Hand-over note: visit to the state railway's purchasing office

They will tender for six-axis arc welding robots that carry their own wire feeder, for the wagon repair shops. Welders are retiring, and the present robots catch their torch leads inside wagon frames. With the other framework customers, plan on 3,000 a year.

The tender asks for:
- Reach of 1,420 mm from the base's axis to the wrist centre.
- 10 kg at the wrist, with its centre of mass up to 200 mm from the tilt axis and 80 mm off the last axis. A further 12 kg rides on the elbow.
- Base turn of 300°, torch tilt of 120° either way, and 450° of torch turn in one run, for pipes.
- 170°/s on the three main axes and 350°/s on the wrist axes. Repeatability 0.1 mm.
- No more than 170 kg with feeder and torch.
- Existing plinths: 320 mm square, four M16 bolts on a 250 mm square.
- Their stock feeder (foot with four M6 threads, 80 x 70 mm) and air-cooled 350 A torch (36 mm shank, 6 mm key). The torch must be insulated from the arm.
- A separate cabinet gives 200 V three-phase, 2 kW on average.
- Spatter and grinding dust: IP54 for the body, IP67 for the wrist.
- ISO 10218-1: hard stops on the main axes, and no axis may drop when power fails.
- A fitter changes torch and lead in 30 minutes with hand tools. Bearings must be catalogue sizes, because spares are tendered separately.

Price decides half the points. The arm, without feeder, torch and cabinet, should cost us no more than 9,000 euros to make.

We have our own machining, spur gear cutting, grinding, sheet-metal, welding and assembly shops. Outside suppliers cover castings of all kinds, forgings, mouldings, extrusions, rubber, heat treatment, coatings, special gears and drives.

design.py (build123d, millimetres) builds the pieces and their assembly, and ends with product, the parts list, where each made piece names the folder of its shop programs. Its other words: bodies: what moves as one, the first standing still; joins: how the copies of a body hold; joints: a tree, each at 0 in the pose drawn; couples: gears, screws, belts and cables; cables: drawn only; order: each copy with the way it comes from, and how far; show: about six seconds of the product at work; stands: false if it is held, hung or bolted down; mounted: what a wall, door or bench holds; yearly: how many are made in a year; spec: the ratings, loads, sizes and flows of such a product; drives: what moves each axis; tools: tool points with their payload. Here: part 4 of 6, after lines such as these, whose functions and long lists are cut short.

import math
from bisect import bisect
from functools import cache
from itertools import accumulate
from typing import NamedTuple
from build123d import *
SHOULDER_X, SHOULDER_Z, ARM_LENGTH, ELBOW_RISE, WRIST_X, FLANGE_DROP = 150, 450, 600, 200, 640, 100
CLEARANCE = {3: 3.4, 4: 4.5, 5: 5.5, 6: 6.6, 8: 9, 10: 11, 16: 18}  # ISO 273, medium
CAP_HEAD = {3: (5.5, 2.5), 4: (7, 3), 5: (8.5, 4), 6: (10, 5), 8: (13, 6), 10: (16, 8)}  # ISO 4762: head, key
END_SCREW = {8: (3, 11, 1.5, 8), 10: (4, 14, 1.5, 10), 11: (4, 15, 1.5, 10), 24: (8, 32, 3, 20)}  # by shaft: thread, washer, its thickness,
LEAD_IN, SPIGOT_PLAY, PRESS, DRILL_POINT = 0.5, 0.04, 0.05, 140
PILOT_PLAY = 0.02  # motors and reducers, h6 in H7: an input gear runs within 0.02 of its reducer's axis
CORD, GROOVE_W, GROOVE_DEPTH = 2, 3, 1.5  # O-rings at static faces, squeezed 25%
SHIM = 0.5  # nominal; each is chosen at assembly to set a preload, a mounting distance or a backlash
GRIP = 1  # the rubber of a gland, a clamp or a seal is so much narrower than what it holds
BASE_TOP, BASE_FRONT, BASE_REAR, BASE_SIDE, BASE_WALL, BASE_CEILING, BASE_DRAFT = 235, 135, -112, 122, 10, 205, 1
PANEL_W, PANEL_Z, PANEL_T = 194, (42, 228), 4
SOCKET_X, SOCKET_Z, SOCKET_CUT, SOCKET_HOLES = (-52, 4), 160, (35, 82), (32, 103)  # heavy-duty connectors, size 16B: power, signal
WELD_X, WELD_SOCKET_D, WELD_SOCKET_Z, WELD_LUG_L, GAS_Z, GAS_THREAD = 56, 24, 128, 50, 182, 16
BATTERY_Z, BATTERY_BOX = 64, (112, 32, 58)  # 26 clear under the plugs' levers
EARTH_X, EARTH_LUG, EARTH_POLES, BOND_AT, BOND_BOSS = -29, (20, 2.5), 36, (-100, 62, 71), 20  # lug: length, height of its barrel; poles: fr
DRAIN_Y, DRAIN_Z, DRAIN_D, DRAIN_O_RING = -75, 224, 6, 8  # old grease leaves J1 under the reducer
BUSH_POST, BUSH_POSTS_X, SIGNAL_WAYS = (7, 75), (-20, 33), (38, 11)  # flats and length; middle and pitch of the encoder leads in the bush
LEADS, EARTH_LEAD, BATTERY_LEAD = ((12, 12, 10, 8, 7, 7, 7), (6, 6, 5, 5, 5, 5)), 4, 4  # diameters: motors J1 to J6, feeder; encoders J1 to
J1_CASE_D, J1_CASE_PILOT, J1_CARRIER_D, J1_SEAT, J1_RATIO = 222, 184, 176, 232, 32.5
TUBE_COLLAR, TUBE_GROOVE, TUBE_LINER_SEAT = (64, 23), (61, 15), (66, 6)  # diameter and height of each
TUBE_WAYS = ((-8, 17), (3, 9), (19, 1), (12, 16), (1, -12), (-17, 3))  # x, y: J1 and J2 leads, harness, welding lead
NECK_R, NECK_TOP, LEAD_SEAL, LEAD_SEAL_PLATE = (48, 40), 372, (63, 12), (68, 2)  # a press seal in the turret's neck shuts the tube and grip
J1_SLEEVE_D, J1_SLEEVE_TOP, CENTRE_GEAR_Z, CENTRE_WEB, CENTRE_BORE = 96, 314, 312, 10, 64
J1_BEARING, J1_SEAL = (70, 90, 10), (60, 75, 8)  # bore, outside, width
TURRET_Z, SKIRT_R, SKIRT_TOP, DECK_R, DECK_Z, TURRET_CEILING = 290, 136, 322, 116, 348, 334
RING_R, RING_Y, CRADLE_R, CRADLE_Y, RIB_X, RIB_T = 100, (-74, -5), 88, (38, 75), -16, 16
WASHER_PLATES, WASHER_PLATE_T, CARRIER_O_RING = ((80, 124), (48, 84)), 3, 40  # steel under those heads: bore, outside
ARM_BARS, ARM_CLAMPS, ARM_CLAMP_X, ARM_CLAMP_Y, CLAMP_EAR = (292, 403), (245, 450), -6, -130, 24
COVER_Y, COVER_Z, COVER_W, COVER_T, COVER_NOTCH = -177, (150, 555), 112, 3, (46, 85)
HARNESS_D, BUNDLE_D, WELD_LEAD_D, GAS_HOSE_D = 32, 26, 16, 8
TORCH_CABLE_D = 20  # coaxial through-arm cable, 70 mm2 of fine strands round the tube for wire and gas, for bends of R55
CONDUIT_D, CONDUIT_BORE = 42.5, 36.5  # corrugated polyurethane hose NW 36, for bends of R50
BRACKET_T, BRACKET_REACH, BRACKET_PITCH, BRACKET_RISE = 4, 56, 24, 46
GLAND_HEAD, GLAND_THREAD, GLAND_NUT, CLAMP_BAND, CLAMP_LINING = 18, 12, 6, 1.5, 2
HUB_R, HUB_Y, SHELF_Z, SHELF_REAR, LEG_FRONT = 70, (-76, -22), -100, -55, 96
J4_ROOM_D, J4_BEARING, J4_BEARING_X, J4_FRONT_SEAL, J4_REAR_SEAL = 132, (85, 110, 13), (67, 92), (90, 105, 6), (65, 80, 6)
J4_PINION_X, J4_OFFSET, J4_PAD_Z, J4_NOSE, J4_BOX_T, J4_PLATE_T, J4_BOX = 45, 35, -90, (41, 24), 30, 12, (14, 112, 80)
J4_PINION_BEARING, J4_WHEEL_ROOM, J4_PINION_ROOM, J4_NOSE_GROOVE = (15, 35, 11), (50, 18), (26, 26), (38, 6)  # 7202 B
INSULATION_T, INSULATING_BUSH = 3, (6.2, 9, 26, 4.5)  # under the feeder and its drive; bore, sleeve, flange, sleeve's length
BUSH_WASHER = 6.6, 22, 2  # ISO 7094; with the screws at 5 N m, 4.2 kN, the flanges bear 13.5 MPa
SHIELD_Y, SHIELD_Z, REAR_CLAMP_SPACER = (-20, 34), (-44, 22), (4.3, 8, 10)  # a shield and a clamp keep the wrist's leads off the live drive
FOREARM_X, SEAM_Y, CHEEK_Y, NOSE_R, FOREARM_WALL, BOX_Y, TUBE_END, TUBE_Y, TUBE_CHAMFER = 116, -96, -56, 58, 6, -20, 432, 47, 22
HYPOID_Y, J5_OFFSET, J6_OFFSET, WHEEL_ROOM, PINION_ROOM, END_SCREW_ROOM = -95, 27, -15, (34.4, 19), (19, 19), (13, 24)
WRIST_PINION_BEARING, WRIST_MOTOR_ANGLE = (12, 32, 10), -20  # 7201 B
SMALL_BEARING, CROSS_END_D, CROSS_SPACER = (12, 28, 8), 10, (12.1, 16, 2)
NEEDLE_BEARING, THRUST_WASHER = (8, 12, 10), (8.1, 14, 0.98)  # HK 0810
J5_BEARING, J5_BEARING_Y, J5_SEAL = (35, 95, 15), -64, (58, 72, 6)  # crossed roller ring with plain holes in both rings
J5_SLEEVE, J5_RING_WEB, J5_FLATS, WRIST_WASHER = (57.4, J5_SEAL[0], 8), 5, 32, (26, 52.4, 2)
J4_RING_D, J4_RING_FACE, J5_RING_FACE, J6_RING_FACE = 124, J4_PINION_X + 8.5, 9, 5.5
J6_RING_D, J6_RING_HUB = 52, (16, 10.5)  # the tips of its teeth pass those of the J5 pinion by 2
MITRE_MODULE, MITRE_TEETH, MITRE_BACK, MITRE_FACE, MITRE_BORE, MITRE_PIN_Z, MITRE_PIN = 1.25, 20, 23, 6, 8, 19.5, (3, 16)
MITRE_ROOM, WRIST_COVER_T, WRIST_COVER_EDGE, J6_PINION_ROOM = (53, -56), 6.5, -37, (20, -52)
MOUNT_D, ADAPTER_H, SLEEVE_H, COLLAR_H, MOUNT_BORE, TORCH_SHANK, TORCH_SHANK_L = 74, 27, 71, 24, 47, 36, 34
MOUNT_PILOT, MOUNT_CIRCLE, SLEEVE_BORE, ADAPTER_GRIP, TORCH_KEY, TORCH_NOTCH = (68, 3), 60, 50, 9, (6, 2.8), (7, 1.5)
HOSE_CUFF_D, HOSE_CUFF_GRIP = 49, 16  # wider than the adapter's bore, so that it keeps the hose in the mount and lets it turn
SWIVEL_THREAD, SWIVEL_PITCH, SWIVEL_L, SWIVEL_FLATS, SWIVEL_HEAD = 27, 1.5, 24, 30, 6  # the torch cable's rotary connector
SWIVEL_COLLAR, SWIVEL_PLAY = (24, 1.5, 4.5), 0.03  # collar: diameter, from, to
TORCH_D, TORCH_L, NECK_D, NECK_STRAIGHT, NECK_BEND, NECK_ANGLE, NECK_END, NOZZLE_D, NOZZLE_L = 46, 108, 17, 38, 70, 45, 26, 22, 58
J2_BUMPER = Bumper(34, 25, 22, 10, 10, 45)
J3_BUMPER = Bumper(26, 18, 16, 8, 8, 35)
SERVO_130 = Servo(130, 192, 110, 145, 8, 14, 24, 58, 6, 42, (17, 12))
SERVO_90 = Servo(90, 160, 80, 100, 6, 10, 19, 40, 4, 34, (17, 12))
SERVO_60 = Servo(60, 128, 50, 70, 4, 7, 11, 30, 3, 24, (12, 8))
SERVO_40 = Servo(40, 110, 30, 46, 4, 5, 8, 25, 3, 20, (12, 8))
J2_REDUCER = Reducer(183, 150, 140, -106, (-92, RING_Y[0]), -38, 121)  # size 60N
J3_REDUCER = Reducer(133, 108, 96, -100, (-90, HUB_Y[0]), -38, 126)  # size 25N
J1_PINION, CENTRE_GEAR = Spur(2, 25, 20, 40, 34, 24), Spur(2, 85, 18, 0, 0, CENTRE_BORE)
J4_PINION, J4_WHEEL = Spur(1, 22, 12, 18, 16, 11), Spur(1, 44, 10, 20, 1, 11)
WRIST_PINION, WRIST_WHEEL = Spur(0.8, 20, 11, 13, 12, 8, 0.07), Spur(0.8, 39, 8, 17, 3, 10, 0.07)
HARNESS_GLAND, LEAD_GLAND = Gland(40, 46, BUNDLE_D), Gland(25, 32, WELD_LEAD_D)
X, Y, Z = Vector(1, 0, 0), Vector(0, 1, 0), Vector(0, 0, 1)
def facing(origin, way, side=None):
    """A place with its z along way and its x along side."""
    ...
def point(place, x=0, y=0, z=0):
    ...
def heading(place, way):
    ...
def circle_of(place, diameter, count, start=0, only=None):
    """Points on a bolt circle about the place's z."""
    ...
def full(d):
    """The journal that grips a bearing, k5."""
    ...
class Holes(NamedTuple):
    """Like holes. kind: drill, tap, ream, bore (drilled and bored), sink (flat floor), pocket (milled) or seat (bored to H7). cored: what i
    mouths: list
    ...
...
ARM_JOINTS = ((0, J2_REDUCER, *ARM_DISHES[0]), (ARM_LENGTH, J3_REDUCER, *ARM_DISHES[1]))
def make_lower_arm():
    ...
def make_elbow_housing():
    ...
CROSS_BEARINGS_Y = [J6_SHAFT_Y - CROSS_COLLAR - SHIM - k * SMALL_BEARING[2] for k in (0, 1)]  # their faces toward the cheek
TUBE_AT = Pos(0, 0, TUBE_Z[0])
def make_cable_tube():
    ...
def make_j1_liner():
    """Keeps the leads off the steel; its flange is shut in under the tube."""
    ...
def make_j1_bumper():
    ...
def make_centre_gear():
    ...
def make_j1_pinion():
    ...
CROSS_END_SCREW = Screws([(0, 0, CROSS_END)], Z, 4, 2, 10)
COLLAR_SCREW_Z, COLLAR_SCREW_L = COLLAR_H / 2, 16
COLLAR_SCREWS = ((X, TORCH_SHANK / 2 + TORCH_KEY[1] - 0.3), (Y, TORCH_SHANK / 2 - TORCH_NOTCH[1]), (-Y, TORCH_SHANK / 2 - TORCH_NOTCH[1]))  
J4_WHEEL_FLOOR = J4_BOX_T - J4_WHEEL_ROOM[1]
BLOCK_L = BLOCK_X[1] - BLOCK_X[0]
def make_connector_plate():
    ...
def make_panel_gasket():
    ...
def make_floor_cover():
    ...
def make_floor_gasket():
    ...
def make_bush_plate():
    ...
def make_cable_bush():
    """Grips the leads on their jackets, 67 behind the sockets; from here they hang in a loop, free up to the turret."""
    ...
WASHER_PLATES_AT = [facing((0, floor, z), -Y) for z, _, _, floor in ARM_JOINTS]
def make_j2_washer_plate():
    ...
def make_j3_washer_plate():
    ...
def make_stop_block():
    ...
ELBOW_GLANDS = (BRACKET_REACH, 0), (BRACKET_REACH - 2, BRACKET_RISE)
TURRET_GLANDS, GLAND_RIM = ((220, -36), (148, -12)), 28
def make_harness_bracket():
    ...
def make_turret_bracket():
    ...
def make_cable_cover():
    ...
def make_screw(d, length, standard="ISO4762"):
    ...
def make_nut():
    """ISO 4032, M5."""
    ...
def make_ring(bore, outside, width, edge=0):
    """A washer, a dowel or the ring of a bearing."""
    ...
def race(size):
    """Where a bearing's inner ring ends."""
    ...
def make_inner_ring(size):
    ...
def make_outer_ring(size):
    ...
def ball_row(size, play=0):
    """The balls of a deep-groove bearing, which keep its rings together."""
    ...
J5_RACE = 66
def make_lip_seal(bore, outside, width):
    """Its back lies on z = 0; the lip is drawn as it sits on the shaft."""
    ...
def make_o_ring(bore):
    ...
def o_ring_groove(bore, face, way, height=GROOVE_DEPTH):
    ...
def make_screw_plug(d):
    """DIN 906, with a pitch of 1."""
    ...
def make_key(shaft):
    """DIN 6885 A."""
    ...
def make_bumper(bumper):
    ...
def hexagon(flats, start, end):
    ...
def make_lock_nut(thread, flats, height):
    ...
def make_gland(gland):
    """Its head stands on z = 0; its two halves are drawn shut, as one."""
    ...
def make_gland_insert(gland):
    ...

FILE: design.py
TUBE_LEADS = LEADS[0][0], LEADS[1][0], LEADS[0][1], LEADS[1][1], BUNDLE_D, WELD_LEAD_D
LEAD_SEAL_BOLTS, LEAD_SEAL_SWELL = circle_of(Pos(), 54, 3, 90), 2.5


def lead_seal_plan(d, play):
    with BuildSketch(mode=Mode.PRIVATE) as plan:
        Circle(d / 2)
        for at, lead in zip(TUBE_WAYS, TUBE_LEADS):
            with Locations(at):
                Circle((lead + play) / 2, mode=Mode.SUBTRACT)
    return plan.sketch.face()


def make_lead_seal():
    """The rubber goes in loose; its three bolts then swell it into the bore and onto the leads."""
    with BuildPart() as rubber:
        extrude(lead_seal_plan(LEAD_SEAL[0] + LEAD_SEAL_SWELL, -GRIP / 2), LEAD_SEAL[1], dir=-Z)
        cut(Holes(LEAD_SEAL_BOLTS, Z, 4, LEAD_SEAL[1], through=True))
    return rubber.part


def make_lead_seal_plates():
    """Both plates with their bolts; the upper rests on the turret's neck."""
    flange, t = LEAD_SEAL_PLATE
    with BuildPart() as plates:
        extrude(lead_seal_plan(flange, GRIP), t, dir=Z)
        extrude(Pos(0, 0, -LEAD_SEAL[1]) * lead_seal_plan(LEAD_SEAL[0] - 1, GRIP), t, dir=-Z)
        with Locations(*[p + Z * t for p in LEAD_SEAL_BOLTS]):
            add(make_screw(4, LEAD_SEAL[1] + 2 * t))
    return plates.part


def clamp_loop(lead):
    """The middle of the loop of a P-clamp, whose screw stands on the origin; the loop runs along y."""
    return -CLAMP_EAR, 0, (lead - GRIP) / 2 + CLAMP_LINING + CLAMP_BAND


def make_p_clamp(lead, screw=5):
    """The band of a rubber-lined clamp, DIN 3016."""
    x, _, r = clamp_loop(lead)
    with BuildPart() as clamp:
        with BuildSketch(Plane.XZ):
            with Locations((x, r)):
                Circle(r)
            with Locations((x, 0)):
                Rectangle(CLAMP_EAR + 6, 2, align=Align.MIN)
            with Locations((x, r)):
                Circle(r - CLAMP_BAND, mode=Mode.SUBTRACT)
        extrude(amount=6, both=True)
        Cylinder(CLEARANCE[screw] / 2, 6, mode=Mode.SUBTRACT)
    return clamp.part


def make_clamp_lining(lead):
    return facing(clamp_loop(lead), Y) * Pos(0, 0, -7) * make_ring(lead - GRIP, lead - GRIP + 2 * CLAMP_LINING, 14)


def make_bush_post():
    """A hexagon spacer, screwed into the plate by its stud."""
    with BuildPart() as post:
        hexagon(BUSH_POST[0], 0, BUSH_POST[1])
        add(turned(stepped([(BUSH_POSTS.d, -BUSH_POSTS.length, 1)], edge=0.4)))
        cut(POST_THREAD)
    return post.part


POST_THREAD = BUSH_SCREWS._replace(points=[Z * BUSH_POST[1]], out=Z).tapped()


# Motors; the flange lies on z = 0, the shaft points to +z and the sockets to +x


def servo_plan(servo, corner):
    half = servo.square / 2
    return outline(*mirrored((half, half - corner), (half - corner, half), (corner - half, half), (-half, half - corner)), radius=servo.square / 30)


def servo_waist(servo):
    """The chamfer along a motor's corners that leaves room for its screws."""
    return servo.square - math.sqrt(2) * (servo.circle / 2 - CAP_HEAD[servo.screw][0] / 2 - 1)


def servo_sockets(servo):
    """Power with brake, and encoder."""
    return [facing((servo.square / 2, 0, z), X, Z) for z in (servo.cap + servo.sockets[0] * 1.2 - servo.length, 0.68 * servo.cap - servo.length)]


def rotor_drum(servo):
    return 0.45 * servo.square, -0.55 * servo.length, -1.6 * servo.flange


def brake_disc(servo):
    return 0.65 * servo.square, servo.cap - 0.88 * servo.length, servo.cap - 0.84 * servo.length


def socket_on(servo, k):
    size = servo.sockets[k]
    with Locations(servo_sockets(servo)[k]):
        add(turned(stepped([(size + 3, -2, 2), (size, 2, 2 + 0.6 * size)], edge=0)))


def make_stator(servo):
    back, bore = servo.cap - servo.length, servo.shaft + 6
    with BuildPart() as stator:
        extrude(servo_plan(servo, 0.1 * servo.square), -servo.flange)
        extrude(servo_plan(servo, servo_waist(servo)), back)
        add(turned(stepped([(servo.pilot - PILOT_PLAY, -1, servo.shoulder - 0.5)], edge=0.3)))
        socket_on(servo, 0)
        add(make_ring(0, bore + 0.1, 2 * servo.length).moved(Pos(0, 0, -servo.length)), mode=Mode.SUBTRACT)
        for d, low, high in (rotor_drum(servo), brake_disc(servo)):
            add(turned(stepped([(d + 1, low - 0.1, high + 0.1)], edge=0)), mode=Mode.SUBTRACT)
        o_ring_groove(servo.pilot, 0, -1)
        cut(Holes(circle_of(Pos(), servo.circle, 4, 45), Z, CLEARANCE[servo.screw], servo.flange, through=True))
    return stator.part


def make_encoder(servo):
    front = servo.cap - servo.length
    with BuildPart() as cap:
        extrude(Pos(0, 0, front) * servo_plan(servo, servo_waist(servo)), -0.66 * servo.cap)
        add(turned(stepped([(0.74 * servo.square, -servo.length, front)], edge=servo.square / 40)))
        socket_on(servo, 1)
        add(turned(stepped([(0.5 * servo.square, 0.3 * servo.cap - servo.length, front)], edge=0)), mode=Mode.SUBTRACT)
        with BuildSketch(Plane.XY.offset(front - 0.25 * servo.cap)):  # recesses for the cap's own screws
            with PolarLocations(servo.square / 2, 3, 90, 270):
                with GridLocations(1, 0.22 * servo.square, 1, 2):
                    RectangleRounded(0.16 * servo.square, 0.12 * servo.square, 0.04 * servo.square)
        extrude(amount=-servo.cap, mode=Mode.SUBTRACT)
    return cap.part


def end_screw(shaft, shaft_end, hub_end):
    """The screw and washer that hold a keyed hub, about the shaft's z."""
    d, _, washer, length = END_SCREW[shaft]
    return Screws([(0, 0, shaft_end)], Z, d, hub_end - shaft_end + washer, length)


ROTOR_SCREWS = {SERVO_130: end_screw(24, SERVO_130.shaft_l, SERVO_130.shoulder + J1_PINION.length), SERVO_90: Screws([(0, 0, SERVO_90.shaft_l)], Z, 6, 24, 35),
                SERVO_60: end_screw(11, SERVO_60.shaft_l, SERVO_60.shoulder + J4_PINION.length), SERVO_40: end_screw(8, SERVO_40.shaft_l, SERVO_40.shoulder + WRIST_PINION.length)}


def make_rotor(servo):
    """Sold with its key; drum, brake disc and encoder disc to their rough sizes."""
    drum, disc, core, back = rotor_drum(servo), brake_disc(servo), servo.shaft + 6, servo.cap - servo.length
    with BuildPart() as rotor:
        add(turned(stepped([(0.44 * servo.square, back - 0.4 * servo.cap, back - 0.3 * servo.cap), (core, back - 0.3 * servo.cap, disc[1]), disc, (core, disc[2], drum[1]), drum,
                            (core, drum[2], servo.shoulder), (servo.shaft - 0.01, servo.shoulder, servo.shaft_l)], edge=0)))
        key_on(servo.shaft, servo.shoulder + 3, servo.shaft_l - servo.shoulder - 5)
        cut(ROTOR_SCREWS[servo].tapped())
    return rotor.part


def plug_mouth(size):
    """Where the lead leaves an angled plug."""
    return facing((1.3 * size, 0, 2 + 1.05 * size), X)


@cache
def make_motor_plug(size):
    with BuildPart() as plug:
        add(turned(stepped([(size + 4, 2, 2 + 1.6 * size)], [(size, 2, 2 + 0.6 * size), (0, 2 + 0.6 * size, 2 + 1.6 * size)], 0.3)))
        with Locations(plug_mouth(size)):
            Cylinder(0.42 * size, 1.3 * size, align=(Align.CENTER, Align.CENTER, Align.MAX))
    return plug.part


# Reducers and bought gears

J1_CASE_Z, J1_PILOT_TOP, J1_SLEEVE_FOOT = BASE_TOP + 2, TURRET_Z + J1_PILOT_H, TURRET_Z - 20


def make_j1_case():
    with BuildPart() as case:
        add(turned(stepped([(J1_CASE_D, J1_CASE_Z, TURRET_Z), (J1_CASE_PILOT - PILOT_PLAY, TURRET_Z, J1_PILOT_TOP)], [(J1_CARRIER_D + 0.2, J1_CASE_Z, J1_PILOT_TOP)], 1)))
        o_ring_groove(J1_CASE_PILOT, TURRET_Z, -1)
        cut(TURRET_SCREWS.tapped(), TURRET_DOWEL.reamed(-1), zero_mark((0, -J1_CASE_D / 2, J1_CASE_Z + 3), -Y))
    return case.part


def make_j1_carrier():
    top = TURRET_Z + 6
    with BuildPart() as carrier:
        add(turned(stepped([(J1_CARRIER_D - PILOT_PLAY, J1_SEAT, top)], [(TUBE_COLLAR[0], J1_SEAT, J1_SLEEVE_FOOT - 0.1), (J1_SLEEVE_D + 0.2, J1_SLEEVE_FOOT - 0.1, top)])))
        cut(J1_CARRIER_SCREWS.clear(), J1_CARRIER_SCREWS.sunk(top - J1_SEAT), J1_CARRIER_DOWEL.reamed(1))
        cut(Holes([DRAIN_MOUTH], -Z, DRAIN_D, top - J1_SEAT, through=True))  # grease passes down between the cycloid discs to the drain
    return carrier.part

def make_j1_input():
    with BuildPart() as sleeve:
        add(turned(stepped([(J1_SLEEVE_D, J1_SLEEVE_FOOT - CENTRE_GEAR_Z, J1_SLEEVE_TOP - CENTRE_GEAR_Z)], [(CENTRE_BORE, J1_SLEEVE_FOOT - CENTRE_GEAR_Z, J1_SLEEVE_TOP - CENTRE_GEAR_Z)])))
        cut(CENTRE_GEAR_SCREWS.tapped().seen_from(CENTRE_GEAR_AT))
    return sleeve.part


# The J2 and J3 reducers lie about z, which is -Y of their links
J2_UNIT, J3_UNIT = facing(on_j2(0), -Y), facing(on_j3(0), -Y)
J2_OUTPUT, J3_OUTPUT = facing((0, 0, 0), -Y), facing((0, 0, ARM_LENGTH), -Y)
INPUT_SCREWS = {SERVO_130: Screws([(0, 0, SERVO_130.shaft_l)], Z, 8, 26, 40), SERVO_90: ROTOR_SCREWS[SERVO_90]}


def input_steps(servo, screw):
    """The reducer's input gear, from the motor's flange: hub, then the sun gear's tip circle."""
    return [(servo.shaft + 14, servo.shoulder, servo.shaft_l + 8), (servo.shaft + 2, servo.shaft_l + 8, servo.shaft_l + screw.grip)]


def make_reducer_case(reducer, screws, unit):
    inner, outer = (-y for y in reducer.flange[::-1])
    with BuildPart() as case:
        add(turned(stepped([(reducer.body - PILOT_PLAY, -reducer.end, inner), (reducer.case, inner, outer), (reducer.body, outer, outer + 6)], [(reducer.carrier + 0.2, -reducer.end, outer + 6)])))
        o_ring_groove(reducer.body, inner, 1)
        cut(screws.clear().seen_from(unit), zero_mark((-reducer.body / 2, 0, outer + 3), -X))
    return case.part


def make_reducer_carrier(reducer, servo, motor_y, screws, dowel, unit):
    hub, sun = input_steps(servo, INPUT_SCREWS[servo])
    with BuildPart() as carrier:
        add(turned(stepped([(reducer.carrier - PILOT_PLAY, 1 - reducer.end, -reducer.output)],
                           [(hub[0] + 2, 1 - reducer.end, hub[2] - motor_y + 1), (sun[0] + 0.4, hub[2] - motor_y + 1, -reducer.output)])))
        with PolarLocations(sun[0] / 2 + 1, 3):  # grease passes between the planets
            Cylinder(4, -reducer.output, align=UP, mode=Mode.SUBTRACT)
        o_ring_groove(CARRIER_O_RING, -reducer.output, -1)
        cut(screws.tapped().seen_from(unit), dowel.reamed(-1).seen_from(unit))
    return carrier.part


def make_input_gear(servo):
    screw = INPUT_SCREWS[servo]
    steps = input_steps(servo, screw)
    with BuildPart() as gear:
        add(turned(stepped(steps, [(servo.shaft, servo.shoulder, servo.shaft_l + 1), (CLEARANCE[screw.d], servo.shaft_l + 1, steps[1][2])])))
        key_on(servo.shaft, servo.shoulder, servo.shaft_l - servo.shoulder, Mode.SUBTRACT)
    return gear.part


# The hypoid sets are bought matched, as the shop has no generator for their teeth
# Ring and pinion are drawn to their pitch surfaces, without teeth


def make_j4_ring():
    back, web = J4_BEARING_X[0] - J4_SHIM_T, J4_BEARING_X[0] - J4_RING_WEB
    with BuildPart() as ring:
        add(turned(stepped([(J4_RING_D, J4_RING_FACE, back - 3), (race(J4_BEARING) - 1, back - 3, back)], [(96, J4_RING_FACE, web), (J4_REAR_SEAL[0] + SPIGOT_PLAY, web, back)])))
        cut(SPINDLE_SCREWS.clear(bottom=FOREARM_X - back).seen_from(J4_AXIS))
    return ring.part


def make_j5_ring():
    with BuildPart() as ring:
        add(turned(stepped([(J5_RACE - 2, 0, 1), (90, 1, J5_RING_FACE)], [(0, 0, J5_RING_WEB), (66, J5_RING_WEB, J5_RING_FACE)], 0.3)))
        with BuildSketch():
            Circle(J5_BEARING[0] / 2)
            Rectangle(J5_FLATS + SPIGOT_PLAY, J5_RACE, mode=Mode.INTERSECT)
        extrude(amount=J5_RING_WEB, mode=Mode.SUBTRACT)
        cut(WRIST_SCREWS.tapped(J5_RING_WEB).seen_from(J5_RING_AT))
    return ring.part


def make_j6_ring():
    hub, length = J6_RING_HUB
    with BuildPart() as ring:
        add(turned(stepped([(hub, 0, 1.5), (J6_RING_D, 1.5, J6_RING_FACE), (hub, J6_RING_FACE, length)], [(CROSS_END_D, 0, length)], 0.3)))
        key_on(CROSS_END_D, 0, length, Mode.SUBTRACT)
    return ring.part


WHEEL_SCREWS = {wheel: end_screw(wheel.bore, wheel.length - 0.5, wheel.length) for wheel in (J4_WHEEL, WRIST_WHEEL)}


def wheel_key_at(wheel):
    return key_at(wheel.bore, wheel.length / 2)


# Thrust at rated and peak torque: J5 0.85 and 2.3 kN on a 7201 B (C 7.6, C0 3.8 kN), J4 1.3 and 2.7 kN on a 7202 B (C 8.8, C0 4.7 kN).
def make_hypoid_pinion(wheel, bearing, span, head_d, head_from, head_to, neck):
    """About its spur wheel's z: the end screw clamps wheel, inner rings, spacer and shim against the collar.

    The graded spacer alone sets the bearings' preload, and the graded shim alone the head's mounting distance.
    """
    with BuildPart() as pinion:
        add(turned(stepped([(head_d, -head_to, -head_from), (neck, -head_from, -span - 3), (bearing[0] + 3.5, -span - 3, -span - SHIM), (full(bearing[0]), -span - SHIM, -0.5),
                            (wheel.bore - 0.01, -0.5, wheel.length - 0.5)], edge=0.2)))
        add(wheel_key_at(wheel) * make_key(wheel.bore), mode=Mode.SUBTRACT)
        cut(WHEEL_SCREWS[wheel].tapped())
    return pinion.part


J4_BEARING_SPAN, WRIST_BEARING_SPAN = J4_WHEEL_FLOOR + J4_NOSE[1], BLOCK_L - WHEEL_ROOM[1]
J4_PINION_SPACER, WRIST_PINION_SPACER = ((bore + 0.1, bore + 4, span - 2 * width) for (bore, _, width), span in ((J4_PINION_BEARING, J4_BEARING_SPAN), (WRIST_PINION_BEARING, WRIST_BEARING_SPAN)))


def make_mitre_gear():
    """A ground mitre gear, shimmed to 0.02 of backlash; its apex is the origin, its hub toward +z, and its pin and one tooth on +x."""
    r, m = MITRE_MODULE * MITRE_TEETH / 2, MITRE_MODULE
    cone, lean = r * math.sqrt(2), m / math.sqrt(2)
    toe = 1 - MITRE_FACE / cone
    with BuildPart() as gear:
        add(turned(((MITRE_BORE / 2, toe * (r + 1.4 * lean)), (toe * (r - 1.4 * lean), toe * (r + 1.4 * lean)), (toe * (r + lean), toe * (r - lean)), (r + lean, r - lean), (9, 2 * r - 9),
                    (9, MITRE_BACK - 1), (5, MITRE_BACK - 1), (5, MITRE_BACK), (MITRE_BORE / 2, MITRE_BACK))))
        gap = [Vector(r + h * lean, w * m, r - h * lean) for h, w in ((-1.25, -0.5), (-0.8, -0.55), (-0.4, -0.64), (-0.2, -0.71), (0, -0.79), (0.2, -0.89), (0.5, -1.05), (1.1, -1.45))]
        gap += [Vector(p.X, -p.Y, p.Z) for p in gap[::-1]]
        with PolarLocations(0, MITRE_TEETH, 180 / MITRE_TEETH):
            add(Solid.make_loft([Wire.make_polygon([p * k for p in gap]) for k in (toe - 0.05, 1.05)], ruled=True), mode=Mode.SUBTRACT)
        cut(Holes([Vector(10, 0, MITRE_PIN_Z)], X, MITRE_PIN[0], 20, through=True))
    return gear.part


MITRE_PIN_AT = facing((-MITRE_PIN[1] / 2, 0, MITRE_PIN_Z), X)


# Plugs and batteries on the base

HOOD_SIZE = (43, 94, 64)  # the plug of a size 16B connector
SOCKET_H, SOCKET_DEPTH, WELD_SOCKET_DEPTH = 26, 12, 16


def coding_pin(corner, play, mode):
    """Power and signal have theirs in different corners of the same end, so that neither plug goes on the other's socket."""
    with Locations((corner * 13, SOCKET_CUT[1] / 2, SOCKET_H)):
        Cylinder(2 + play, 8 + play, align=UP, mode=mode)


def make_harness_socket(corner):
    with BuildPart() as socket:
        with BuildSketch():
            RectangleRounded(HOOD_SIZE[0], SOCKET_HOLES[1] + 10, 4)
        extrude(amount=SOCKET_SCREWS.grip)
        with BuildSketch(Plane.XY.offset(-SOCKET_DEPTH)):
            RectangleRounded(SOCKET_CUT[0] - 1, SOCKET_CUT[1] - 1, 2)
        extrude(amount=SOCKET_DEPTH)
        with BuildSketch():
            RectangleRounded(*HOOD_SIZE[:2], 4)
        extrude(amount=SOCKET_H)
        coding_pin(corner, 0, Mode.ADD)
        cut(Holes([Vector(s * SOCKET_HOLES[0] / 2, t * SOCKET_HOLES[1] / 2, SOCKET_SCREWS.grip) for s in (-1, 1) for t in (-1, 1)], Z, CLEARANCE[4], SOCKET_SCREWS.grip, through=True))
    return socket.part


def make_harness_plug(corner):
    """With its two levers shut, and the gland of the controller's cable."""
    wide, long, high = HOOD_SIZE
    with BuildPart() as plug:
        with BuildSketch(Plane.XY.offset(SOCKET_H)):
            RectangleRounded(wide, long, 4)
        extrude(amount=high, taper=3)
        fillet(plug.edges().group_by(Axis.Z)[-1], 3)
        with Locations((0, 8, SOCKET_H + high - 1)):
            add(turned(stepped([(40, 0, 9), (34, 9, 23)], edge=1.5)))
        with BuildSketch(Plane.XY.offset(SOCKET_H + 1)):
            with GridLocations(1, long - 12, 1, 2):
                RectangleRounded(wide + 6, 26, 3)
        extrude(amount=9)
        coding_pin(corner, 0.2, Mode.SUBTRACT)
    return plug.part


def make_weld_socket():
    with BuildPart() as socket:
        with BuildSketch():
            SlotOverall(60, 32, rotation=90)
        extrude(amount=WELD_SOCKET_SCREWS.grip)
        add(turned(stepped([(WELD_SOCKET_D - 1, -WELD_SOCKET_DEPTH, 0), (30, 0, 20)], [(0, -WELD_SOCKET_DEPTH, 2), (13, 2, 20)])))
        cut(WELD_SOCKET_SCREWS.clear().seen_from(WELD_SOCKET))
    return socket.part


def make_weld_lug():
    """The lead's bolted lug in its insulating boot."""
    return turned(stepped([(WELD_LEAD_D + 4, -WELD_SOCKET_DEPTH - WELD_LUG_L, -WELD_SOCKET_DEPTH - 30), (WELD_SOCKET_D - 1, -WELD_SOCKET_DEPTH - 30, -WELD_SOCKET_DEPTH)], edge=1))


GAS_ENDS, GAS_SOCKET, GAS_FLATS = (-24, 18), 17, 19


def make_gas_inlet():
    """A bulkhead union with a push-in socket for the hose at each end."""
    inner, outer = GAS_ENDS
    with BuildPart() as inlet:
        add(turned(stepped([(GAS_THREAD - 2, inner, inner + 4), (GAS_THREAD, inner + 4, 0), (GAS_THREAD - 2, 0, outer)])))
        hexagon(GAS_FLATS, 0, 8)
        add(turned(stepped([(GAS_HOSE_D, inner, inner + GAS_SOCKET), (6, inner + GAS_SOCKET, outer - GAS_SOCKET), (GAS_HOSE_D, outer - GAS_SOCKET, outer)], edge=0)), mode=Mode.SUBTRACT)
    return inlet.part


EARTH_BARREL = facing((EARTH_LUG[0], 0, EARTH_LUG[1] + 0.5), X)


def make_earth_lug():
    """With its toothed washer."""
    with BuildPart() as lug:
        with BuildSketch():
            with Locations((EARTH_LUG[0] / 4, 0)):
                SlotCenterToCenter(EARTH_LUG[0] / 2, 9)
            Circle(CLEARANCE[EARTH_SCREW.d] / 2, mode=Mode.SUBTRACT)
        extrude(amount=EARTH_SCREW.grip)
        with Locations(EARTH_BARREL):
            Cylinder(EARTH_LUG[1], EARTH_LUG[0] / 2, align=(Align.CENTER, Align.CENTER, Align.MAX))
    return lug.part


def make_battery_box():
    long, wide, high = BATTERY_BOX
    with BuildPart() as box:
        with BuildSketch():
            RectangleRounded(long, wide, 4)
        extrude(amount=high)
        fillet(box.edges().group_by(Axis.Z)[-1], 3)
        with BuildSketch():
            SlotOverall(long + 26, 14)
        extrude(amount=BATTERY_SCREWS.grip)
        cut(BATTERY_SCREWS.clear().seen_from(BATTERY))
    return box.part


# Wire feeder, drawn from its foot on the shelf

WIRE_Z = -FEEDER_AT.position.Z  # the wire runs on the J4 axis
FEEDER_Y, FEEDER_FRONT, FEEDER_REAR, FEEDER_H, DRIVE_Y, DRIVE_X = (58, 157), 12, -118, 152, (-16, 46), (-112, -16)
FEEDER_STUD, FEEDER_VALVE, FEEDER_SOCKET = (facing((FEEDER_FRONT, y, z), X) for y, z in ((138, 16), (116, 54), (102, 14)))
PRESSURE_KNOB, CLAMP_KNOB = Pos(DRIVE_X[0] + 24, 16, WIRE_Z + 56), Pos(DRIVE_X[1] - 16, 4, WIRE_Z + 40)
DRIVE_SCREWS = Screws(circle_of(facing((sum(DRIVE_X) / 2, FEEDER_Y[0], WIRE_Z - 10), -Y), 34, 3, 90), -Y, 6, FEEDER_Y[0] - DRIVE_Y[0] + INSULATION_T + BUSH_WASHER[2], 90)
SHIELD_AT = facing((DRIVE_X[1], 0, WIRE_Z), X)  # its x is the elbow's Y, its y the elbow's Z
SHIELD_SCREWS = Screws([point(SHIELD_AT, SHIELD_Y[1] - 8, z) for z in (SHIELD_Z[0] + 16, SHIELD_Z[1] - 8)], X, 4, INSULATION_T, 10, "ISO7380")
TORCH_SOCKET_D = 30
STEM = 8, 10  # thread and length of what screws into the feeder
FEEDER_PLAN = ((FEEDER_REAR, 0), (FEEDER_FRONT, 0), (FEEDER_FRONT, 118), (FEEDER_REAR + 22, FEEDER_H), (FEEDER_REAR, FEEDER_H - 18))
STUD_BUSH = (20, 20)  # thread and length of the power stud's insulator
STUD_BUSH_HOLE = Holes([FEEDER_STUD.position], X, STUD_BUSH[0], STUD_BUSH[1] + 3, "tap", fine=1.5)


def stem_holes(*places):
    return [Holes([at.position], heading(at, Z), STEM[0], STEM[1] + 2, "tap") for at in places]


def make_feeder_housing():
    with BuildPart() as housing:
        extrude(side(FEEDER_Y[1]) * outline(*FEEDER_PLAN, radius=3), FEEDER_Y[1] - FEEDER_Y[0], dir=-Y)
        with BuildSketch(Plane((FEEDER_FRONT, 0, 118), x_dir=Y, z_dir=(108, 0, 118 - FEEDER_H))):  # the sloping face of the hood
            add(outline((FEEDER_Y[0] + 36, 1), (FEEDER_Y[1] + 1, -58), (FEEDER_Y[1] + 1, 1)))
        extrude(amount=160, both=True, mode=Mode.SUBTRACT)
        with Locations(FEEDER_SOCKET):
            Cylinder(8, 12, align=UP)
        with BuildSketch(side(FEEDER_Y[1] - 5)) as seam:  # of the side lid, with its screws
            add(outline(*FEEDER_PLAN))
            offset(seam.sketch, -1, mode=Mode.SUBTRACT)
        extrude(amount=1, mode=Mode.SUBTRACT)
        with Locations(*[facing((x, FEEDER_Y[1], z), Y) for x, z in ((FEEDER_FRONT - 12, 12), (FEEDER_FRONT - 12, 50), (FEEDER_REAR + 12, 12), (FEEDER_REAR + 12, 80))]):
            Cone(4.5, 3, 2.5, align=UP)
        cut(FEEDER_SCREWS.tapped().seen_from(FEEDER_AT), DRIVE_SCREWS.tapped(), STUD_BUSH_HOLE, *stem_holes(FEEDER_VALVE))
    return housing.part


def make_feeder_pad():
    """With the bushes on its four screws, it parts the feeder from the earthed arm."""
    with BuildPart() as pad:
        with BuildSketch():
            with Locations((FEEDER_REAR - 4, FEEDER_Y[0] - 4)):
                RectangleRounded(FEEDER_FRONT - FEEDER_REAR + 4, FEEDER_Y[1] - FEEDER_Y[0] + 6, 4, align=Align.MIN)
        extrude(amount=-INSULATION_T)
        cut(FEEDER_SCREWS.clear().seen_from(FEEDER_AT))
    return pad.part


def make_feeder_insulator():
    """The black plate between the live drive and the housing."""
    with BuildPart() as plate:
        extrude(Pos(0, 0, 3) * (side(FEEDER_Y[0]) * outline(*FEEDER_PLAN, radius=3)), INSULATION_T, dir=-Y)
        cut(DRIVE_SCREWS.clear())
    return plate.part


def make_stud_bush():
    """From the stud in this bush an insulated strap runs inside the housing to the drive."""
    with BuildPart() as bush:
        add(turned(stepped([(STUD_BUSH[0], -STUD_BUSH[1], 0), (30, 0, INSULATION_T)])))
        cut(*stem_holes(Pos(0, 0, INSULATION_T)))
    return bush.part


def make_feeder_drive():
    """The cast plate with the pressure arm and the torch's socket."""
    with BuildPart() as drive:
        with BuildSketch(side(DRIVE_Y[1])):
            with Locations((sum(DRIVE_X) / 2, WIRE_Z)):
                RectangleRounded(DRIVE_X[1] - DRIVE_X[0], 80, 6)
        extrude(amount=DRIVE_Y[1] - DRIVE_Y[0])
        with Locations(facing((sum(DRIVE_X) / 2, DRIVE_Y[1], WIRE_Z - 10), Y)):
            Cylinder(26, FEEDER_Y[0] - INSULATION_T - DRIVE_Y[1], align=UP)
        with Locations(PRESSURE_KNOB * Pos(0, 0, -16)):
            Box(36, 46, 8, align=UP)
            Cylinder(9, 16, align=UP)
        with Locations(facing((DRIVE_X[1], 0, WIRE_Z), X)):
            Cylinder(TORCH_SOCKET_D / 2, 6, align=UP)
        cut(DRIVE_SCREWS.clear()._replace(d=INSULATING_BUSH[1] + 0.1), SHIELD_SCREWS.tapped(), *stem_holes(PRESSURE_KNOB, CLAMP_KNOB))
    return drive.part


def make_feeder_shield():
    with BuildPart() as shield:
        with BuildSketch():
            with Locations((SHIELD_Y[0], SHIELD_Z[0])):
                RectangleRounded(SHIELD_Y[1] - SHIELD_Y[0], SHIELD_Z[1] - SHIELD_Z[0], 6, align=Align.MIN)
            Circle(TORCH_SOCKET_D / 2 + 0.3, mode=Mode.SUBTRACT)
        extrude(amount=INSULATION_T)
        cut(SHIELD_SCREWS.clear().seen_from(SHIELD_AT))
    return shield.part


def make_feeder_knob(d, height):
    with BuildPart() as knob:
        add(turned(stepped([(STEM[0], -STEM[1], 0), (0.65 * d, 0, 0.35 * height), (d, 0.35 * height, height)], edge=2)))
        with Locations((0, 0, 0.45 * height)):
            with PolarLocations(d / 2 + 1, 8):
                Cylinder(2.2, height, align=UP, mode=Mode.SUBTRACT)
    return knob.part


VALVE_H, STUD_H = 30, 26


def make_feeder_valve():
    with BuildPart() as valve:
        with BuildSketch():
            RectangleRounded(26, 36, 4)
        extrude(amount=VALVE_H - 8)
        add(turned(stepped([(STEM[0], -STEM[1], 0), (16, 0, VALVE_H)], edge=1)))
    return valve.part


def make_feeder_stud():
    return turned(stepped([(STEM[0], -STEM[1], 0), (26, 0, 5), (20, 5, STUD_H)], edge=1.5))


# Torch, drawn from its collar with z downward

SWIVEL_HOLE = Holes([SWIVEL_AT.position], -Z, SWIVEL_THREAD, SWIVEL_L + 2 * SWIVEL_PITCH, "tap", fine=SWIVEL_PITCH)


def make_torch_body():
    shank = (TORCH_SHANK - PILOT_PLAY) / 2
    with BuildPart() as body:
        add(turned(((0, -TORCH_SHANK_L), (shank - 1, -TORCH_SHANK_L), (shank, 1 - TORCH_SHANK_L), (shank, 0), (TORCH_D / 2, 0), (TORCH_D / 2, 56), (17, TORCH_L - 10), (15.5, TORCH_L - 10),
                    (15.5, TORCH_L - 7), (16.5, TORCH_L - 7), (16.5, TORCH_L - 2), (14, TORCH_L), (0, TORCH_L))))
        for z in (20, 52):  # seams of its shell
            o_ring_groove(TORCH_D - 1, z, 1, 0.6)
        with Locations((0, 0, COLLAR_SCREW_Z - COLLAR_H)):
            Box(COLLAR_SCREWS[0][1], TORCH_KEY[0] - 0.01, 18, align=(Align.MIN, Align.CENTER, Align.CENTER))
            with GridLocations(1, TORCH_SHANK, 1, 2):
                Box(TORCH_SHANK, 2 * TORCH_NOTCH[1], TORCH_NOTCH[0], mode=Mode.SUBTRACT)
        cut(SWIVEL_HOLE)
    return body.part


def swivel_section(play=0):
    d, start, end = SWIVEL_COLLAR
    stem = TORCH_CABLE_D + 2 * play
    return stepped([(stem, -SWIVEL_L, start - play), (d + 2 * play, start - play, end + play), (stem, end + play, SWIVEL_HEAD)], edge=0)


def make_swivel_socket():
    """Screwed into the torch's shank; its contact bands and gas seals aren't drawn."""
    with BuildPart() as socket:
        add(turned(stepped([(SWIVEL_THREAD, -SWIVEL_L, 1)])))
        hexagon(SWIVEL_FLATS, 0, SWIVEL_HEAD)
        add(turned(swivel_section(SWIVEL_PLAY)), mode=Mode.SUBTRACT)
    return socket.part


def make_swivel_stem():
    """The end of the torch cable, round which the torch turns; its passages for wire and gas aren't drawn."""
    with BuildPart() as stem:
        add(turned(swivel_section()))
    return stem.part


def make_hose_cuff():
    """It lies on the collar, round the torch's shank; the ribs that catch in the hose's grooves aren't drawn."""
    top, foot = -TORCH_SHANK_L - HOSE_CUFF_GRIP, MOUNT_PILOT[1] - COLLAR_H
    return turned(stepped([(HOSE_CUFF_D, top, foot)], [(CONDUIT_D, top, -TORCH_SHANK_L), (CONDUIT_BORE, -TORCH_SHANK_L, foot)], 0.3))


def make_torch_neck():
    with BuildPart() as neck:
        with BuildLine(Plane.XZ) as path:
            straight = Line((0, TORCH_L), (0, TORCH_L + NECK_STRAIGHT))
            bend = JernArc(straight @ 1, straight % 1, NECK_BEND, -NECK_ANGLE)
            Line(bend @ 1, bend @ 1 + (bend % 1) * NECK_END)
        with BuildSketch(Plane.XY.offset(TORCH_L)):
            Circle(NECK_D / 2)
            Circle(3, mode=Mode.SUBTRACT)
        sweep(path=path.line)
        with Locations(NOZZLE_AT):
            add(turned(stepped([(NOZZLE_D + 1, -12, 0)], [(8, -12, 0)], 1)))
    return neck.part


INSULATOR_L = 9


def make_torch_insulator():
    return make_ring(10, NOZZLE_D + 3, INSULATOR_L, 1)


def make_torch_nozzle():
    r = NOZZLE_D / 2
    return turned(((r - 2, 0), (r, 0), (r, 24), (r - 0.5, 24.5), (r, 25), (r, NOZZLE_L - 14), (r - 2, NOZZLE_L), (r - 3.5, NOZZLE_L), (r - 2, NOZZLE_L - 14)))


def make_contact_tip():
    return turned(stepped([(13, 0, 34), (8, 34, NOZZLE_L)], [(1.2, 0, NOZZLE_L)]))


# Fasteners: the body that carries each set, and the frame that it is given in

J2_ROTOR, J3_ROTOR = J2_MOTOR, J3_MOTOR
FASTENERS = {
    "Tube screw": ("base", BASE, TUBE_SCREWS), "J1 carrier screw": ("base", BASE, J1_CARRIER_SCREWS), "J1 carrier dowel": ("base", BASE, J1_CARRIER_DOWEL),
    "Stop block screw": ("base", BASE, STOP_BLOCK_SCREWS), "Connector plate screw": ("base", BASE, PANEL_SCREWS), "Socket screw": ("base", BASE, SOCKET_SCREWS),
    "Welding socket screw": ("base", BASE, WELD_SOCKET_SCREWS), "Battery box screw": ("base", BASE, BATTERY_SCREWS), "Earth screw": ("base", BASE, EARTH_SCREW),
    "Centre gear screw": ("J1 input", TURRET, CENTRE_GEAR_SCREWS), "J1 end screw": ("J1 rotor", TURRET * J1_ROTOR, ROTOR_SCREWS[SERVO_130]),
    "Turret screw": ("turret", TURRET, TURRET_SCREWS), "Turret dowel": ("turret", TURRET, TURRET_DOWEL), "J1 motor screw": ("turret", TURRET, J1_MOTOR_SCREWS),
    "J2 motor screw": ("turret", TURRET, J2_MOTOR_SCREWS), "J2 case screw": ("turret", TURRET, J2_CASE_SCREWS), "J1 bumper screw": ("turret", TURRET, J1_BUMPER_SCREW),
    "J2 bumper screw": ("turret", TURRET, J2_BUMPER_SCREWS), "Turret bracket screw": ("turret", TURRET, TURRET_BRACKET_SCREWS),
    "J2 end screw": ("J2 rotor", TURRET * J2_ROTOR, INPUT_SCREWS[SERVO_130]),
    "J2 carrier screw": ("arm", ARM, J2_CARRIER_SCREWS), "J2 dowel": ("arm", ARM, J2_DOWEL), "J3 carrier screw": ("arm", ARM, J3_CARRIER_SCREWS), "J3 dowel": ("arm", ARM, J3_DOWEL),
    "Arm bumper screw": ("arm", ARM, ARM_BUMPER_SCREW), "Cable cover screw": ("arm", ARM, COVER_SCREWS), "Harness clamp screw": ("arm", ARM, ARM_CLAMP_SCREWS),
    "Lead clamp screw": ("arm", ARM, LEAD_CLAMP_SCREWS), "J3 end screw": ("J3 rotor", ELBOW * J3_ROTOR, INPUT_SCREWS[SERVO_90]),
    "J3 case screw": ("elbow", ELBOW, J3_CASE_SCREWS), "J3 motor screw": ("elbow", ELBOW, J3_MOTOR_SCREWS), "J4 motor screw": ("elbow", ELBOW, J4_MOTOR_SCREWS),
    "Retainer screw": ("elbow", ELBOW, RETAINER_SCREWS), "Rear cover screw": ("elbow", ELBOW, REAR_COVER_SCREWS), "J4 housing screw": ("elbow", ELBOW, J4_BOX_SCREWS),
    "J4 plate dowel": ("elbow", ELBOW, J4_PLATE_DOWELS), "Shelf screw": ("elbow", ELBOW, SHELF_SCREWS), "Feeder screw": ("elbow", ELBOW, FEEDER_SCREWS),
    "Feeder drive screw": ("elbow", ELBOW * FEEDER_AT, DRIVE_SCREWS), "Guard screw": ("elbow", ELBOW, GUARD_SCREWS), "Gear block dowel": ("forearm", ELBOW, BLOCK_SEAT_DOWELS),
    "Elbow bracket screw": ("elbow", ELBOW, ELBOW_BRACKET_SCREWS), "J4 end screw": ("J4 rotor", ELBOW * J4_ROTOR, ROTOR_SCREWS[SERVO_60]),

    "J4 wheel screw": ("J4 pinion", ELBOW * J4_WHEEL_AT, WHEEL_SCREWS[J4_WHEEL]),
    "Spindle screw": ("forearm", ELBOW, SPINDLE_SCREWS), "Spindle dowel": ("forearm", ELBOW, SPINDLE_DOWEL), "Wrist motor screw": ("forearm", ELBOW, WRIST_MOTOR_SCREWS),
    "Motor plate screw": ("forearm", ELBOW, BLOCK_PLATE_SCREWS), "Motor plate dowel": ("forearm", ELBOW, BLOCK_DOWELS), "Gear block screw": ("forearm", ELBOW, BLOCK_SCREWS),
    "J5 bearing screw": ("forearm", ELBOW, J5_BEARING_SCREWS), "Side cover screw": ("forearm", ELBOW, SIDE_COVER_SCREWS),
    "Upper hood screw": ("forearm", ELBOW, HOOD_SCREWS[0]), "Lower hood screw": ("forearm", ELBOW, HOOD_SCREWS[1]),
    "J5 end screw": ("J5 rotor", ELBOW * WRIST_ROTORS[0], ROTOR_SCREWS[SERVO_40]), "J6 end screw": ("J6 rotor", ELBOW * WRIST_ROTORS[1], ROTOR_SCREWS[SERVO_40]),
    "J5 wheel screw": ("J5 pinion", ELBOW * WRIST_WHEELS[0], WHEEL_SCREWS[WRIST_WHEEL]), "J6 wheel screw": ("J6 pinion", ELBOW * WRIST_WHEELS[1], WHEEL_SCREWS[WRIST_WHEEL]),
    "Wrist screw": ("wrist", WRIST, WRIST_SCREWS), "Wrist cover screw": ("wrist", WRIST, WRIST_COVER_SCREWS), "Bearing ring screw": ("wrist", WRIST, BEARING_RING_SCREWS),
    "Cross shaft screw": ("cross shaft", WRIST * CROSS_SHAFT_AT, CROSS_END_SCREW), "Adapter screw": ("flange", WRIST, ADAPTER_SCREWS), "Adapter dowel": ("flange", WRIST, ADAPTER_DOWEL),
    "Mount screw": ("flange", WRIST, MOUNT_SCREWS), "Sleeve dowel": ("flange", WRIST, SLEEVE_DOWEL), "Collar dowel": ("flange", WRIST, COLLAR_DOWEL),
    "Bush screw": ("base", BASE, BUSH_SCREWS), "Head bumper screw": ("arm", ARM, HEAD_BUMPER_SCREW), "J3 bumper screw": ("elbow", ELBOW, J3_BUMPER_SCREWS),
    "Guide screw": ("elbow", ELBOW, GUIDE_SCREWS), "Wrist clamp screw": ("forearm", ELBOW, WRIST_CLAMP_SCREW), "Rear clamp screw": ("elbow", ELBOW, REAR_CLAMP_SCREW),
    "Shield screw": ("elbow", ELBOW * FEEDER_AT, SHIELD_SCREWS), "Floor cover screw": ("base", BASE, FLOOR_SCREWS), "Bond screw": ("base", BASE, BOND_SCREW),
}


def fasteners(name):
    _, frame, these = FASTENERS[name]
    if isinstance(these, Dowels):
        return [frame * facing(Vector(p) - these.out * these.length / 2, these.out) * make_ring(0, these.d, these.length, 0.3) for p in these.points]
    return [frame * facing(p, these.out) * make_screw(these.d, these.length, these.standard) for p in these.at(these.grip)]


def end_washer(shaft):
    d, outside, thickness, _ = END_SCREW[shaft]
    return make_ring(CLEARANCE[d], outside, thickness)


# Places of what comes more than once
MAIN_MOTORS, MAIN_ROTORS = [TURRET * J1_MOTOR, TURRET * J2_MOTOR], [TURRET * J1_ROTOR, TURRET * J2_ROTOR]
MOTORS = [(MAIN_MOTORS[0], SERVO_130), (MAIN_MOTORS[1], SERVO_130), (ELBOW * J3_MOTOR, SERVO_90), (ELBOW * J4_MOTOR, SERVO_60), *[(ELBOW * at, SERVO_40) for at in WRIST_MOTORS]]
PLUG_TURNS = [(0, 60), (0, -60), (90, 90), (90, 90), (-55, -65), (55, 65)]  # of each motor's power and encoder plug, from the shaft's way
PLUGS = [[motor * socket * Rot(0, 0, turn) for socket, turn in zip(servo_sockets(servo), turns)] for (motor, servo), turns in zip(MOTORS, PLUG_TURNS)]
BRACKETS = [TURRET * TURRET_BRACKET, ELBOW * ELBOW_BRACKET]
GLANDS_AT = [[BRACKETS[0] * Pos(*at) * Rot(180, 0, 0) for at in TURRET_GLANDS], [BRACKETS[1] * Pos(*at, BRACKET_T) for at in ELBOW_GLANDS]]  # their heads face the loops
GLAND_NUT_AT = Pos(0, 0, -BRACKET_T - GLAND_NUT)
GREASE_PLUGS = [frame * facing(holes.mouths[0], holes.out) for frame, group in ((TURRET, TURRET_PLUGS), (ELBOW, [*ELBOW_PLUGS, J4_DRAIN]), (ARM, ARM_PLUGS), (BASE, [J1_DRAIN])) for holes in group]
OIL_PLUGS = [frame * facing(holes.mouths[0], holes.out) for frame, group in ((ELBOW, FOREARM_PLUGS), (WRIST, [*WRIST_PLUGS, RING_PLUG])) for holes in group]
J4_BEARINGS = [ELBOW * J4_AXIS * Pos(0, 0, x) for x in J4_BEARING_X]
J4_PINION_BEARINGS = [ELBOW * J4_WHEEL_AT * Pos(0, 0, z) for z in (-J4_PINION_BEARING[2], -J4_BEARING_SPAN)]
WRIST_PINION_BEARINGS = [ELBOW * at * Pos(0, 0, z) for at in WRIST_WHEELS for z in (-WRIST_PINION_BEARING[2], -WRIST_BEARING_SPAN)]
SMALL_BEARINGS = [WRIST * facing((0, y, 0), -Y) for y in CROSS_BEARINGS_Y]
NEEDLE_BEARINGS = [WRIST * facing((0, J6_SHAFT_Y, MITRE_FLOOR), -Z), WRIST * facing((0, J6_SHAFT_Y, J6_PINION_ROOM[1]), Z)]
NEEDLE_SPACER = (NEEDLE_BEARING[0] + 0.5, NEEDLE_BEARING[1] - 0.2, MITRE_FLOOR - J6_PINION_ROOM[1] - 2 * NEEDLE_BEARING[2])  # keeps the cups from walking inward
CARRIER_FACES = [ARM * facing((0, reducer.output, z), Y) for z, reducer, *_ in ARM_JOINTS]
MITRE_GEARS = [WRIST * CROSS_SHAFT_AT * Rot(0, 0, 180 / MITRE_TEETH), WRIST * J6_SHAFT_AT]
J2_BUMPERS = [frame * facing(p, screws.out) for frame, screws in ((TURRET, J2_BUMPER_SCREWS), (ARM, ARM_BUMPER_SCREW)) for p in screws.at(J2_BUMPER.socket)]
J3_BUMPERS = [frame * facing(p, screws.out) for frame, screws in ((ELBOW, J3_BUMPER_SCREWS), (ARM, HEAD_BUMPER_SCREW)) for p in screws.at(J3_BUMPER.socket)]
INSULATING_BUSHES = [frame * facing(p, screws.out) for frame, screws in ((ELBOW, FEEDER_SCREWS), (ELBOW * FEEDER_AT, DRIVE_SCREWS)) for p in screws.at(screws.grip - INSULATION_T - BUSH_WASHER[2])]
STUD = ELBOW * FEEDER_AT * FEEDER_STUD * Pos(0, 0, INSULATION_T)
WRIST_CLAMP = facing(WRIST_CLAMP_SCREW.points[0], -Y, Z)
HARNESS_CLAMPS, WELD_CLAMPS = ([ARM * facing(p, -Y) for p in points] for points in (ARM_CLAMP_SCREWS.points, LEAD_CLAMP_SCREWS.at(COVER_T)))
TORCH = WRIST * TORCH_AT

if __name__ == "__main__":
    assembly = Compound(children=[
        BASE * make_base(),  # Base-1
        BASE * TUBE_AT * make_cable_tube(),  # Cable tube-1
        BASE * TUBE_AT * Pos(0, 0, TUBE_GROOVE[1] + GROOVE_W / 2) * make_o_ring(TUBE_GROOVE[0]),  # Tube O-ring-1
        BASE * TUBE_AT * make_j1_liner(),  # J1 liner-1
        *fasteners("Tube screw"),  # Tube screw
        BASE * Pos(DRAIN_MOUTH - Z * GROOVE_DEPTH / 2) * make_o_ring(DRAIN_O_RING),  # Drain O-ring-1
        BASE * make_j1_carrier(),  # J1 reducer carrier-1
        *fasteners("J1 carrier screw"),  # J1 carrier screw
        *fasteners("J1 carrier dowel"),  # J1 carrier dowel
        BASE * STOP_BLOCK_AT * make_stop_block(),  # Stop block-1
        *fasteners("Stop block screw"),  # Stop block screw
        BASE * FLOOR_COVER_AT * make_floor_gasket(),  # Floor gasket-1
        BASE * FLOOR_COVER_AT * make_floor_cover(),  # Floor cover-1
        *fasteners("Floor cover screw"),  # Floor cover screw
        BASE * PANEL * make_panel_gasket(),  # Panel gasket-1
        BASE * PANEL * make_connector_plate(),  # Connector plate-1
        *fasteners("Connector plate screw"),  # Connector plate screw
        BASE * SOCKETS[0] * make_harness_socket(1),  # Harness socket-1
        BASE * SOCKETS[0] * make_harness_plug(1),  # Harness plug-1
        BASE * SOCKETS[1] * make_harness_socket(-1),  # Signal socket-1
        BASE * SOCKETS[1] * make_harness_plug(-1),  # Signal plug-1
        *fasteners("Socket screw"),  # Socket screw
        BASE * WELD_SOCKET * make_weld_socket(),  # Welding socket-1
        BASE * WELD_SOCKET * make_weld_lug(),  # Welding lug-1
        *fasteners("Welding socket screw"),  # Welding socket screw
        BASE * GAS_INLET * make_gas_inlet(),  # Gas inlet-1
        BASE * GAS_INLET * Pos(0, 0, -PANEL_T - GLAND_NUT) * make_lock_nut(GAS_THREAD, GAS_FLATS, GLAND_NUT),  # Gas inlet nut-1
        BASE * BATTERY * make_battery_box(),  # Battery box-1
        *fasteners("Battery box screw"),  # Battery box screw
        *[BASE * at * part for part in [make_earth_lug()] for at in EARTH_LUGS],  # Earth lug
        *fasteners("Earth screw"),  # Earth screw
        *fasteners("Bond screw"),  # Bond screw
        *[BASE * facing(p, X) * part for part in [make_bush_post()] for p in BUSH_POSTS.points],  # Bush spacer
        BASE * BUSH_PLATE_AT * make_bush_plate(),  # Bush plate-1
        BASE * BUSH_PLATE_AT * make_cable_bush(),  # Cable bush-1
        *fasteners("Bush screw"),  # Bush screw

        TURRET * make_j1_case(),  # J1 reducer case-1
        TURRET * CENTRE_GEAR_AT * make_j1_input(),  # J1 reducer input-1
        TURRET * Pos(0, 0, TURRET_Z - GROOVE_DEPTH / 2) * make_o_ring(J1_CASE_PILOT),  # J1 O-ring-1
        TURRET * CENTRE_GEAR_AT * make_centre_gear(),  # Centre gear-1
        *fasteners("Centre gear screw"),  # Centre gear screw
        TURRET * Pos(0, 0, TURRET_CEILING) * (make_inner_ring(J1_BEARING) + ball_row(J1_BEARING)),  # Centre bearing inner ring-1
        TURRET * Pos(0, 0, TURRET_CEILING) * (make_outer_ring(J1_BEARING) - ball_row(J1_BEARING, 0.05)),  # Centre bearing outer ring-1
        TURRET * facing((0, 0, J1_BEARING_TOP + 10), -Z) * make_lip_seal(*J1_SEAL),  # Tube seal-1
        TURRET * make_turret(),  # Turret-1
        TURRET * Pos(0, 0, NECK_TOP) * make_lead_seal(),  # Lead seal-1
        TURRET * Pos(0, 0, NECK_TOP) * make_lead_seal_plates(),  # Lead seal plates-1
        *fasteners("Turret screw"),  # Turret screw
        *fasteners("Turret dowel"),  # Turret dowel
        TURRET * J1_BUMPER_AT * make_j1_bumper(),  # J1 bumper-1
        *fasteners("J1 bumper screw"),  # J1 bumper screw
        *[at * part for part in [make_stator(SERVO_130)] for at in MAIN_MOTORS],  # Main stator
        *[at * part for part in [make_encoder(SERVO_130)] for at in MAIN_MOTORS],  # Main encoder
        *[at * part for part in [make_rotor(SERVO_130)] for at in MAIN_ROTORS],  # Main rotor
        *[at * Pos(0, 0, -GROOVE_DEPTH / 2) * make_o_ring(SERVO_130.pilot) for at in MAIN_MOTORS],  # Main motor O-ring
        MAIN_ROTORS[0] * Pos(0, 0, SERVO_130.shoulder) * make_j1_pinion(),  # J1 pinion-1
        MAIN_ROTORS[0] * Pos(0, 0, SERVO_130.shoulder + J1_PINION.length) * end_washer(SERVO_130.shaft),  # J1 end washer-1
        *fasteners("J1 end screw"),  # J1 end screw
        *fasteners("J1 motor screw"),  # J1 motor screw

        TURRET * J2_UNIT * make_reducer_case(J2_REDUCER, J2_CASE_SCREWS, J2_UNIT),  # J2 reducer case-1
        ARM * J2_OUTPUT * make_reducer_carrier(J2_REDUCER, SERVO_130, RING_Y[1], J2_CARRIER_SCREWS, J2_DOWEL, J2_OUTPUT),  # J2 reducer carrier-1
        MAIN_ROTORS[1] * make_input_gear(SERVO_130),  # J2 reducer input-1
        TURRET * facing(on_j2(RING_Y[0] - GROOVE_DEPTH / 2), Y) * make_o_ring(J2_REDUCER.body),  # J2 O-ring-1
        *fasteners("J2 case screw"),  # J2 case screw
        *fasteners("J2 motor screw"),  # J2 motor screw
        *fasteners("J2 end screw"),  # J2 end screw
        *[at * make_bumper(J2_BUMPER) for at in J2_BUMPERS],  # J2 bumper
        *fasteners("J2 bumper screw"),  # J2 bumper screw
        *fasteners("Arm bumper screw"),  # Arm bumper screw
        BRACKETS[0] * make_turret_bracket(),  # Turret bracket-1
        BRACKETS[1] * make_harness_bracket(),  # Harness bracket-1
        *[at * part for part in [make_gland(HARNESS_GLAND)] for at, _ in GLANDS_AT],  # Harness gland
        *[at * make_gland_insert(HARNESS_GLAND) for at, _ in GLANDS_AT],  # Harness gland insert
        *[at * GLAND_NUT_AT * part for part in [make_lock_nut(*HARNESS_GLAND[:2], GLAND_NUT)] for at, _ in GLANDS_AT],  # Harness gland nut
        *[at * part for part in [make_gland(LEAD_GLAND)] for _, at in GLANDS_AT],  # Lead gland
        *[at * make_gland_insert(LEAD_GLAND) for _, at in GLANDS_AT],  # Lead gland insert
        *[at * GLAND_NUT_AT * part for part in [make_lock_nut(*LEAD_GLAND[:2], GLAND_NUT)] for _, at in GLANDS_AT],  # Lead gland nut
        *fasteners("Turret bracket screw"),  # Turret bracket screw
        *fasteners("Elbow bracket screw"),  # Elbow bracket screw
        *[at * make_screw_plug(10) for at in GREASE_PLUGS],  # Grease plug
        *[at * make_screw_plug(8) for at in OIL_PLUGS],  # Oil plug

        ARM * make_lower_arm(),  # Lower arm-1
        *[at * Pos(0, 0, GROOVE_DEPTH / 2) * make_o_ring(CARRIER_O_RING) for at in CARRIER_FACES],  # Carrier O-ring
        ARM * WASHER_PLATES_AT[0] * make_j2_washer_plate(),  # J2 washer plate-1
        ARM * WASHER_PLATES_AT[1] * make_j3_washer_plate(),  # J3 washer plate-1
        *fasteners("J2 carrier screw"),  # J2 carrier screw
        *fasteners("J2 dowel"),  # J2 dowel
        *fasteners("J3 carrier screw"),  # J3 carrier screw
        *fasteners("J3 dowel"),  # J3 dowel
        *[at * part for part in [make_p_clamp(BUNDLE_D)] for at in HARNESS_CLAMPS],  # Harness clamp
        *[at * make_clamp_lining(BUNDLE_D) for at in HARNESS_CLAMPS],  # Harness clamp lining
        *fasteners("Harness clamp screw"),  # Harness clamp screw
        ARM * COVER_AT * make_cable_cover(),  # Cable cover-1
        *fasteners("Cable cover screw"),  # Cable cover screw
        *[at * part for part in [make_p_clamp(WELD_LEAD_D)] for at in WELD_CLAMPS],  # Lead clamp
        *[at * make_clamp_lining(WELD_LEAD_D) for at in WELD_CLAMPS],  # Lead clamp lining
        *[ARM * facing(p, Y) * part for part in [make_nut()] for p in LEAD_CLAMP_SCREWS.points],  # Lead clamp nut
        *fasteners("Lead clamp screw"),  # Lead clamp screw

        ELBOW * make_elbow_housing(),  # Elbow housing-1
        ELBOW * J3_UNIT * make_reducer_case(J3_REDUCER, J3_CASE_SCREWS, J3_UNIT),  # J3 reducer case-1
        ARM * J3_OUTPUT * make_reducer_carrier(J3_REDUCER, SERVO_90, HUB_Y[1], J3_CARRIER_SCREWS, J3_DOWEL, J3_OUTPUT),  # J3 reducer carrier-1
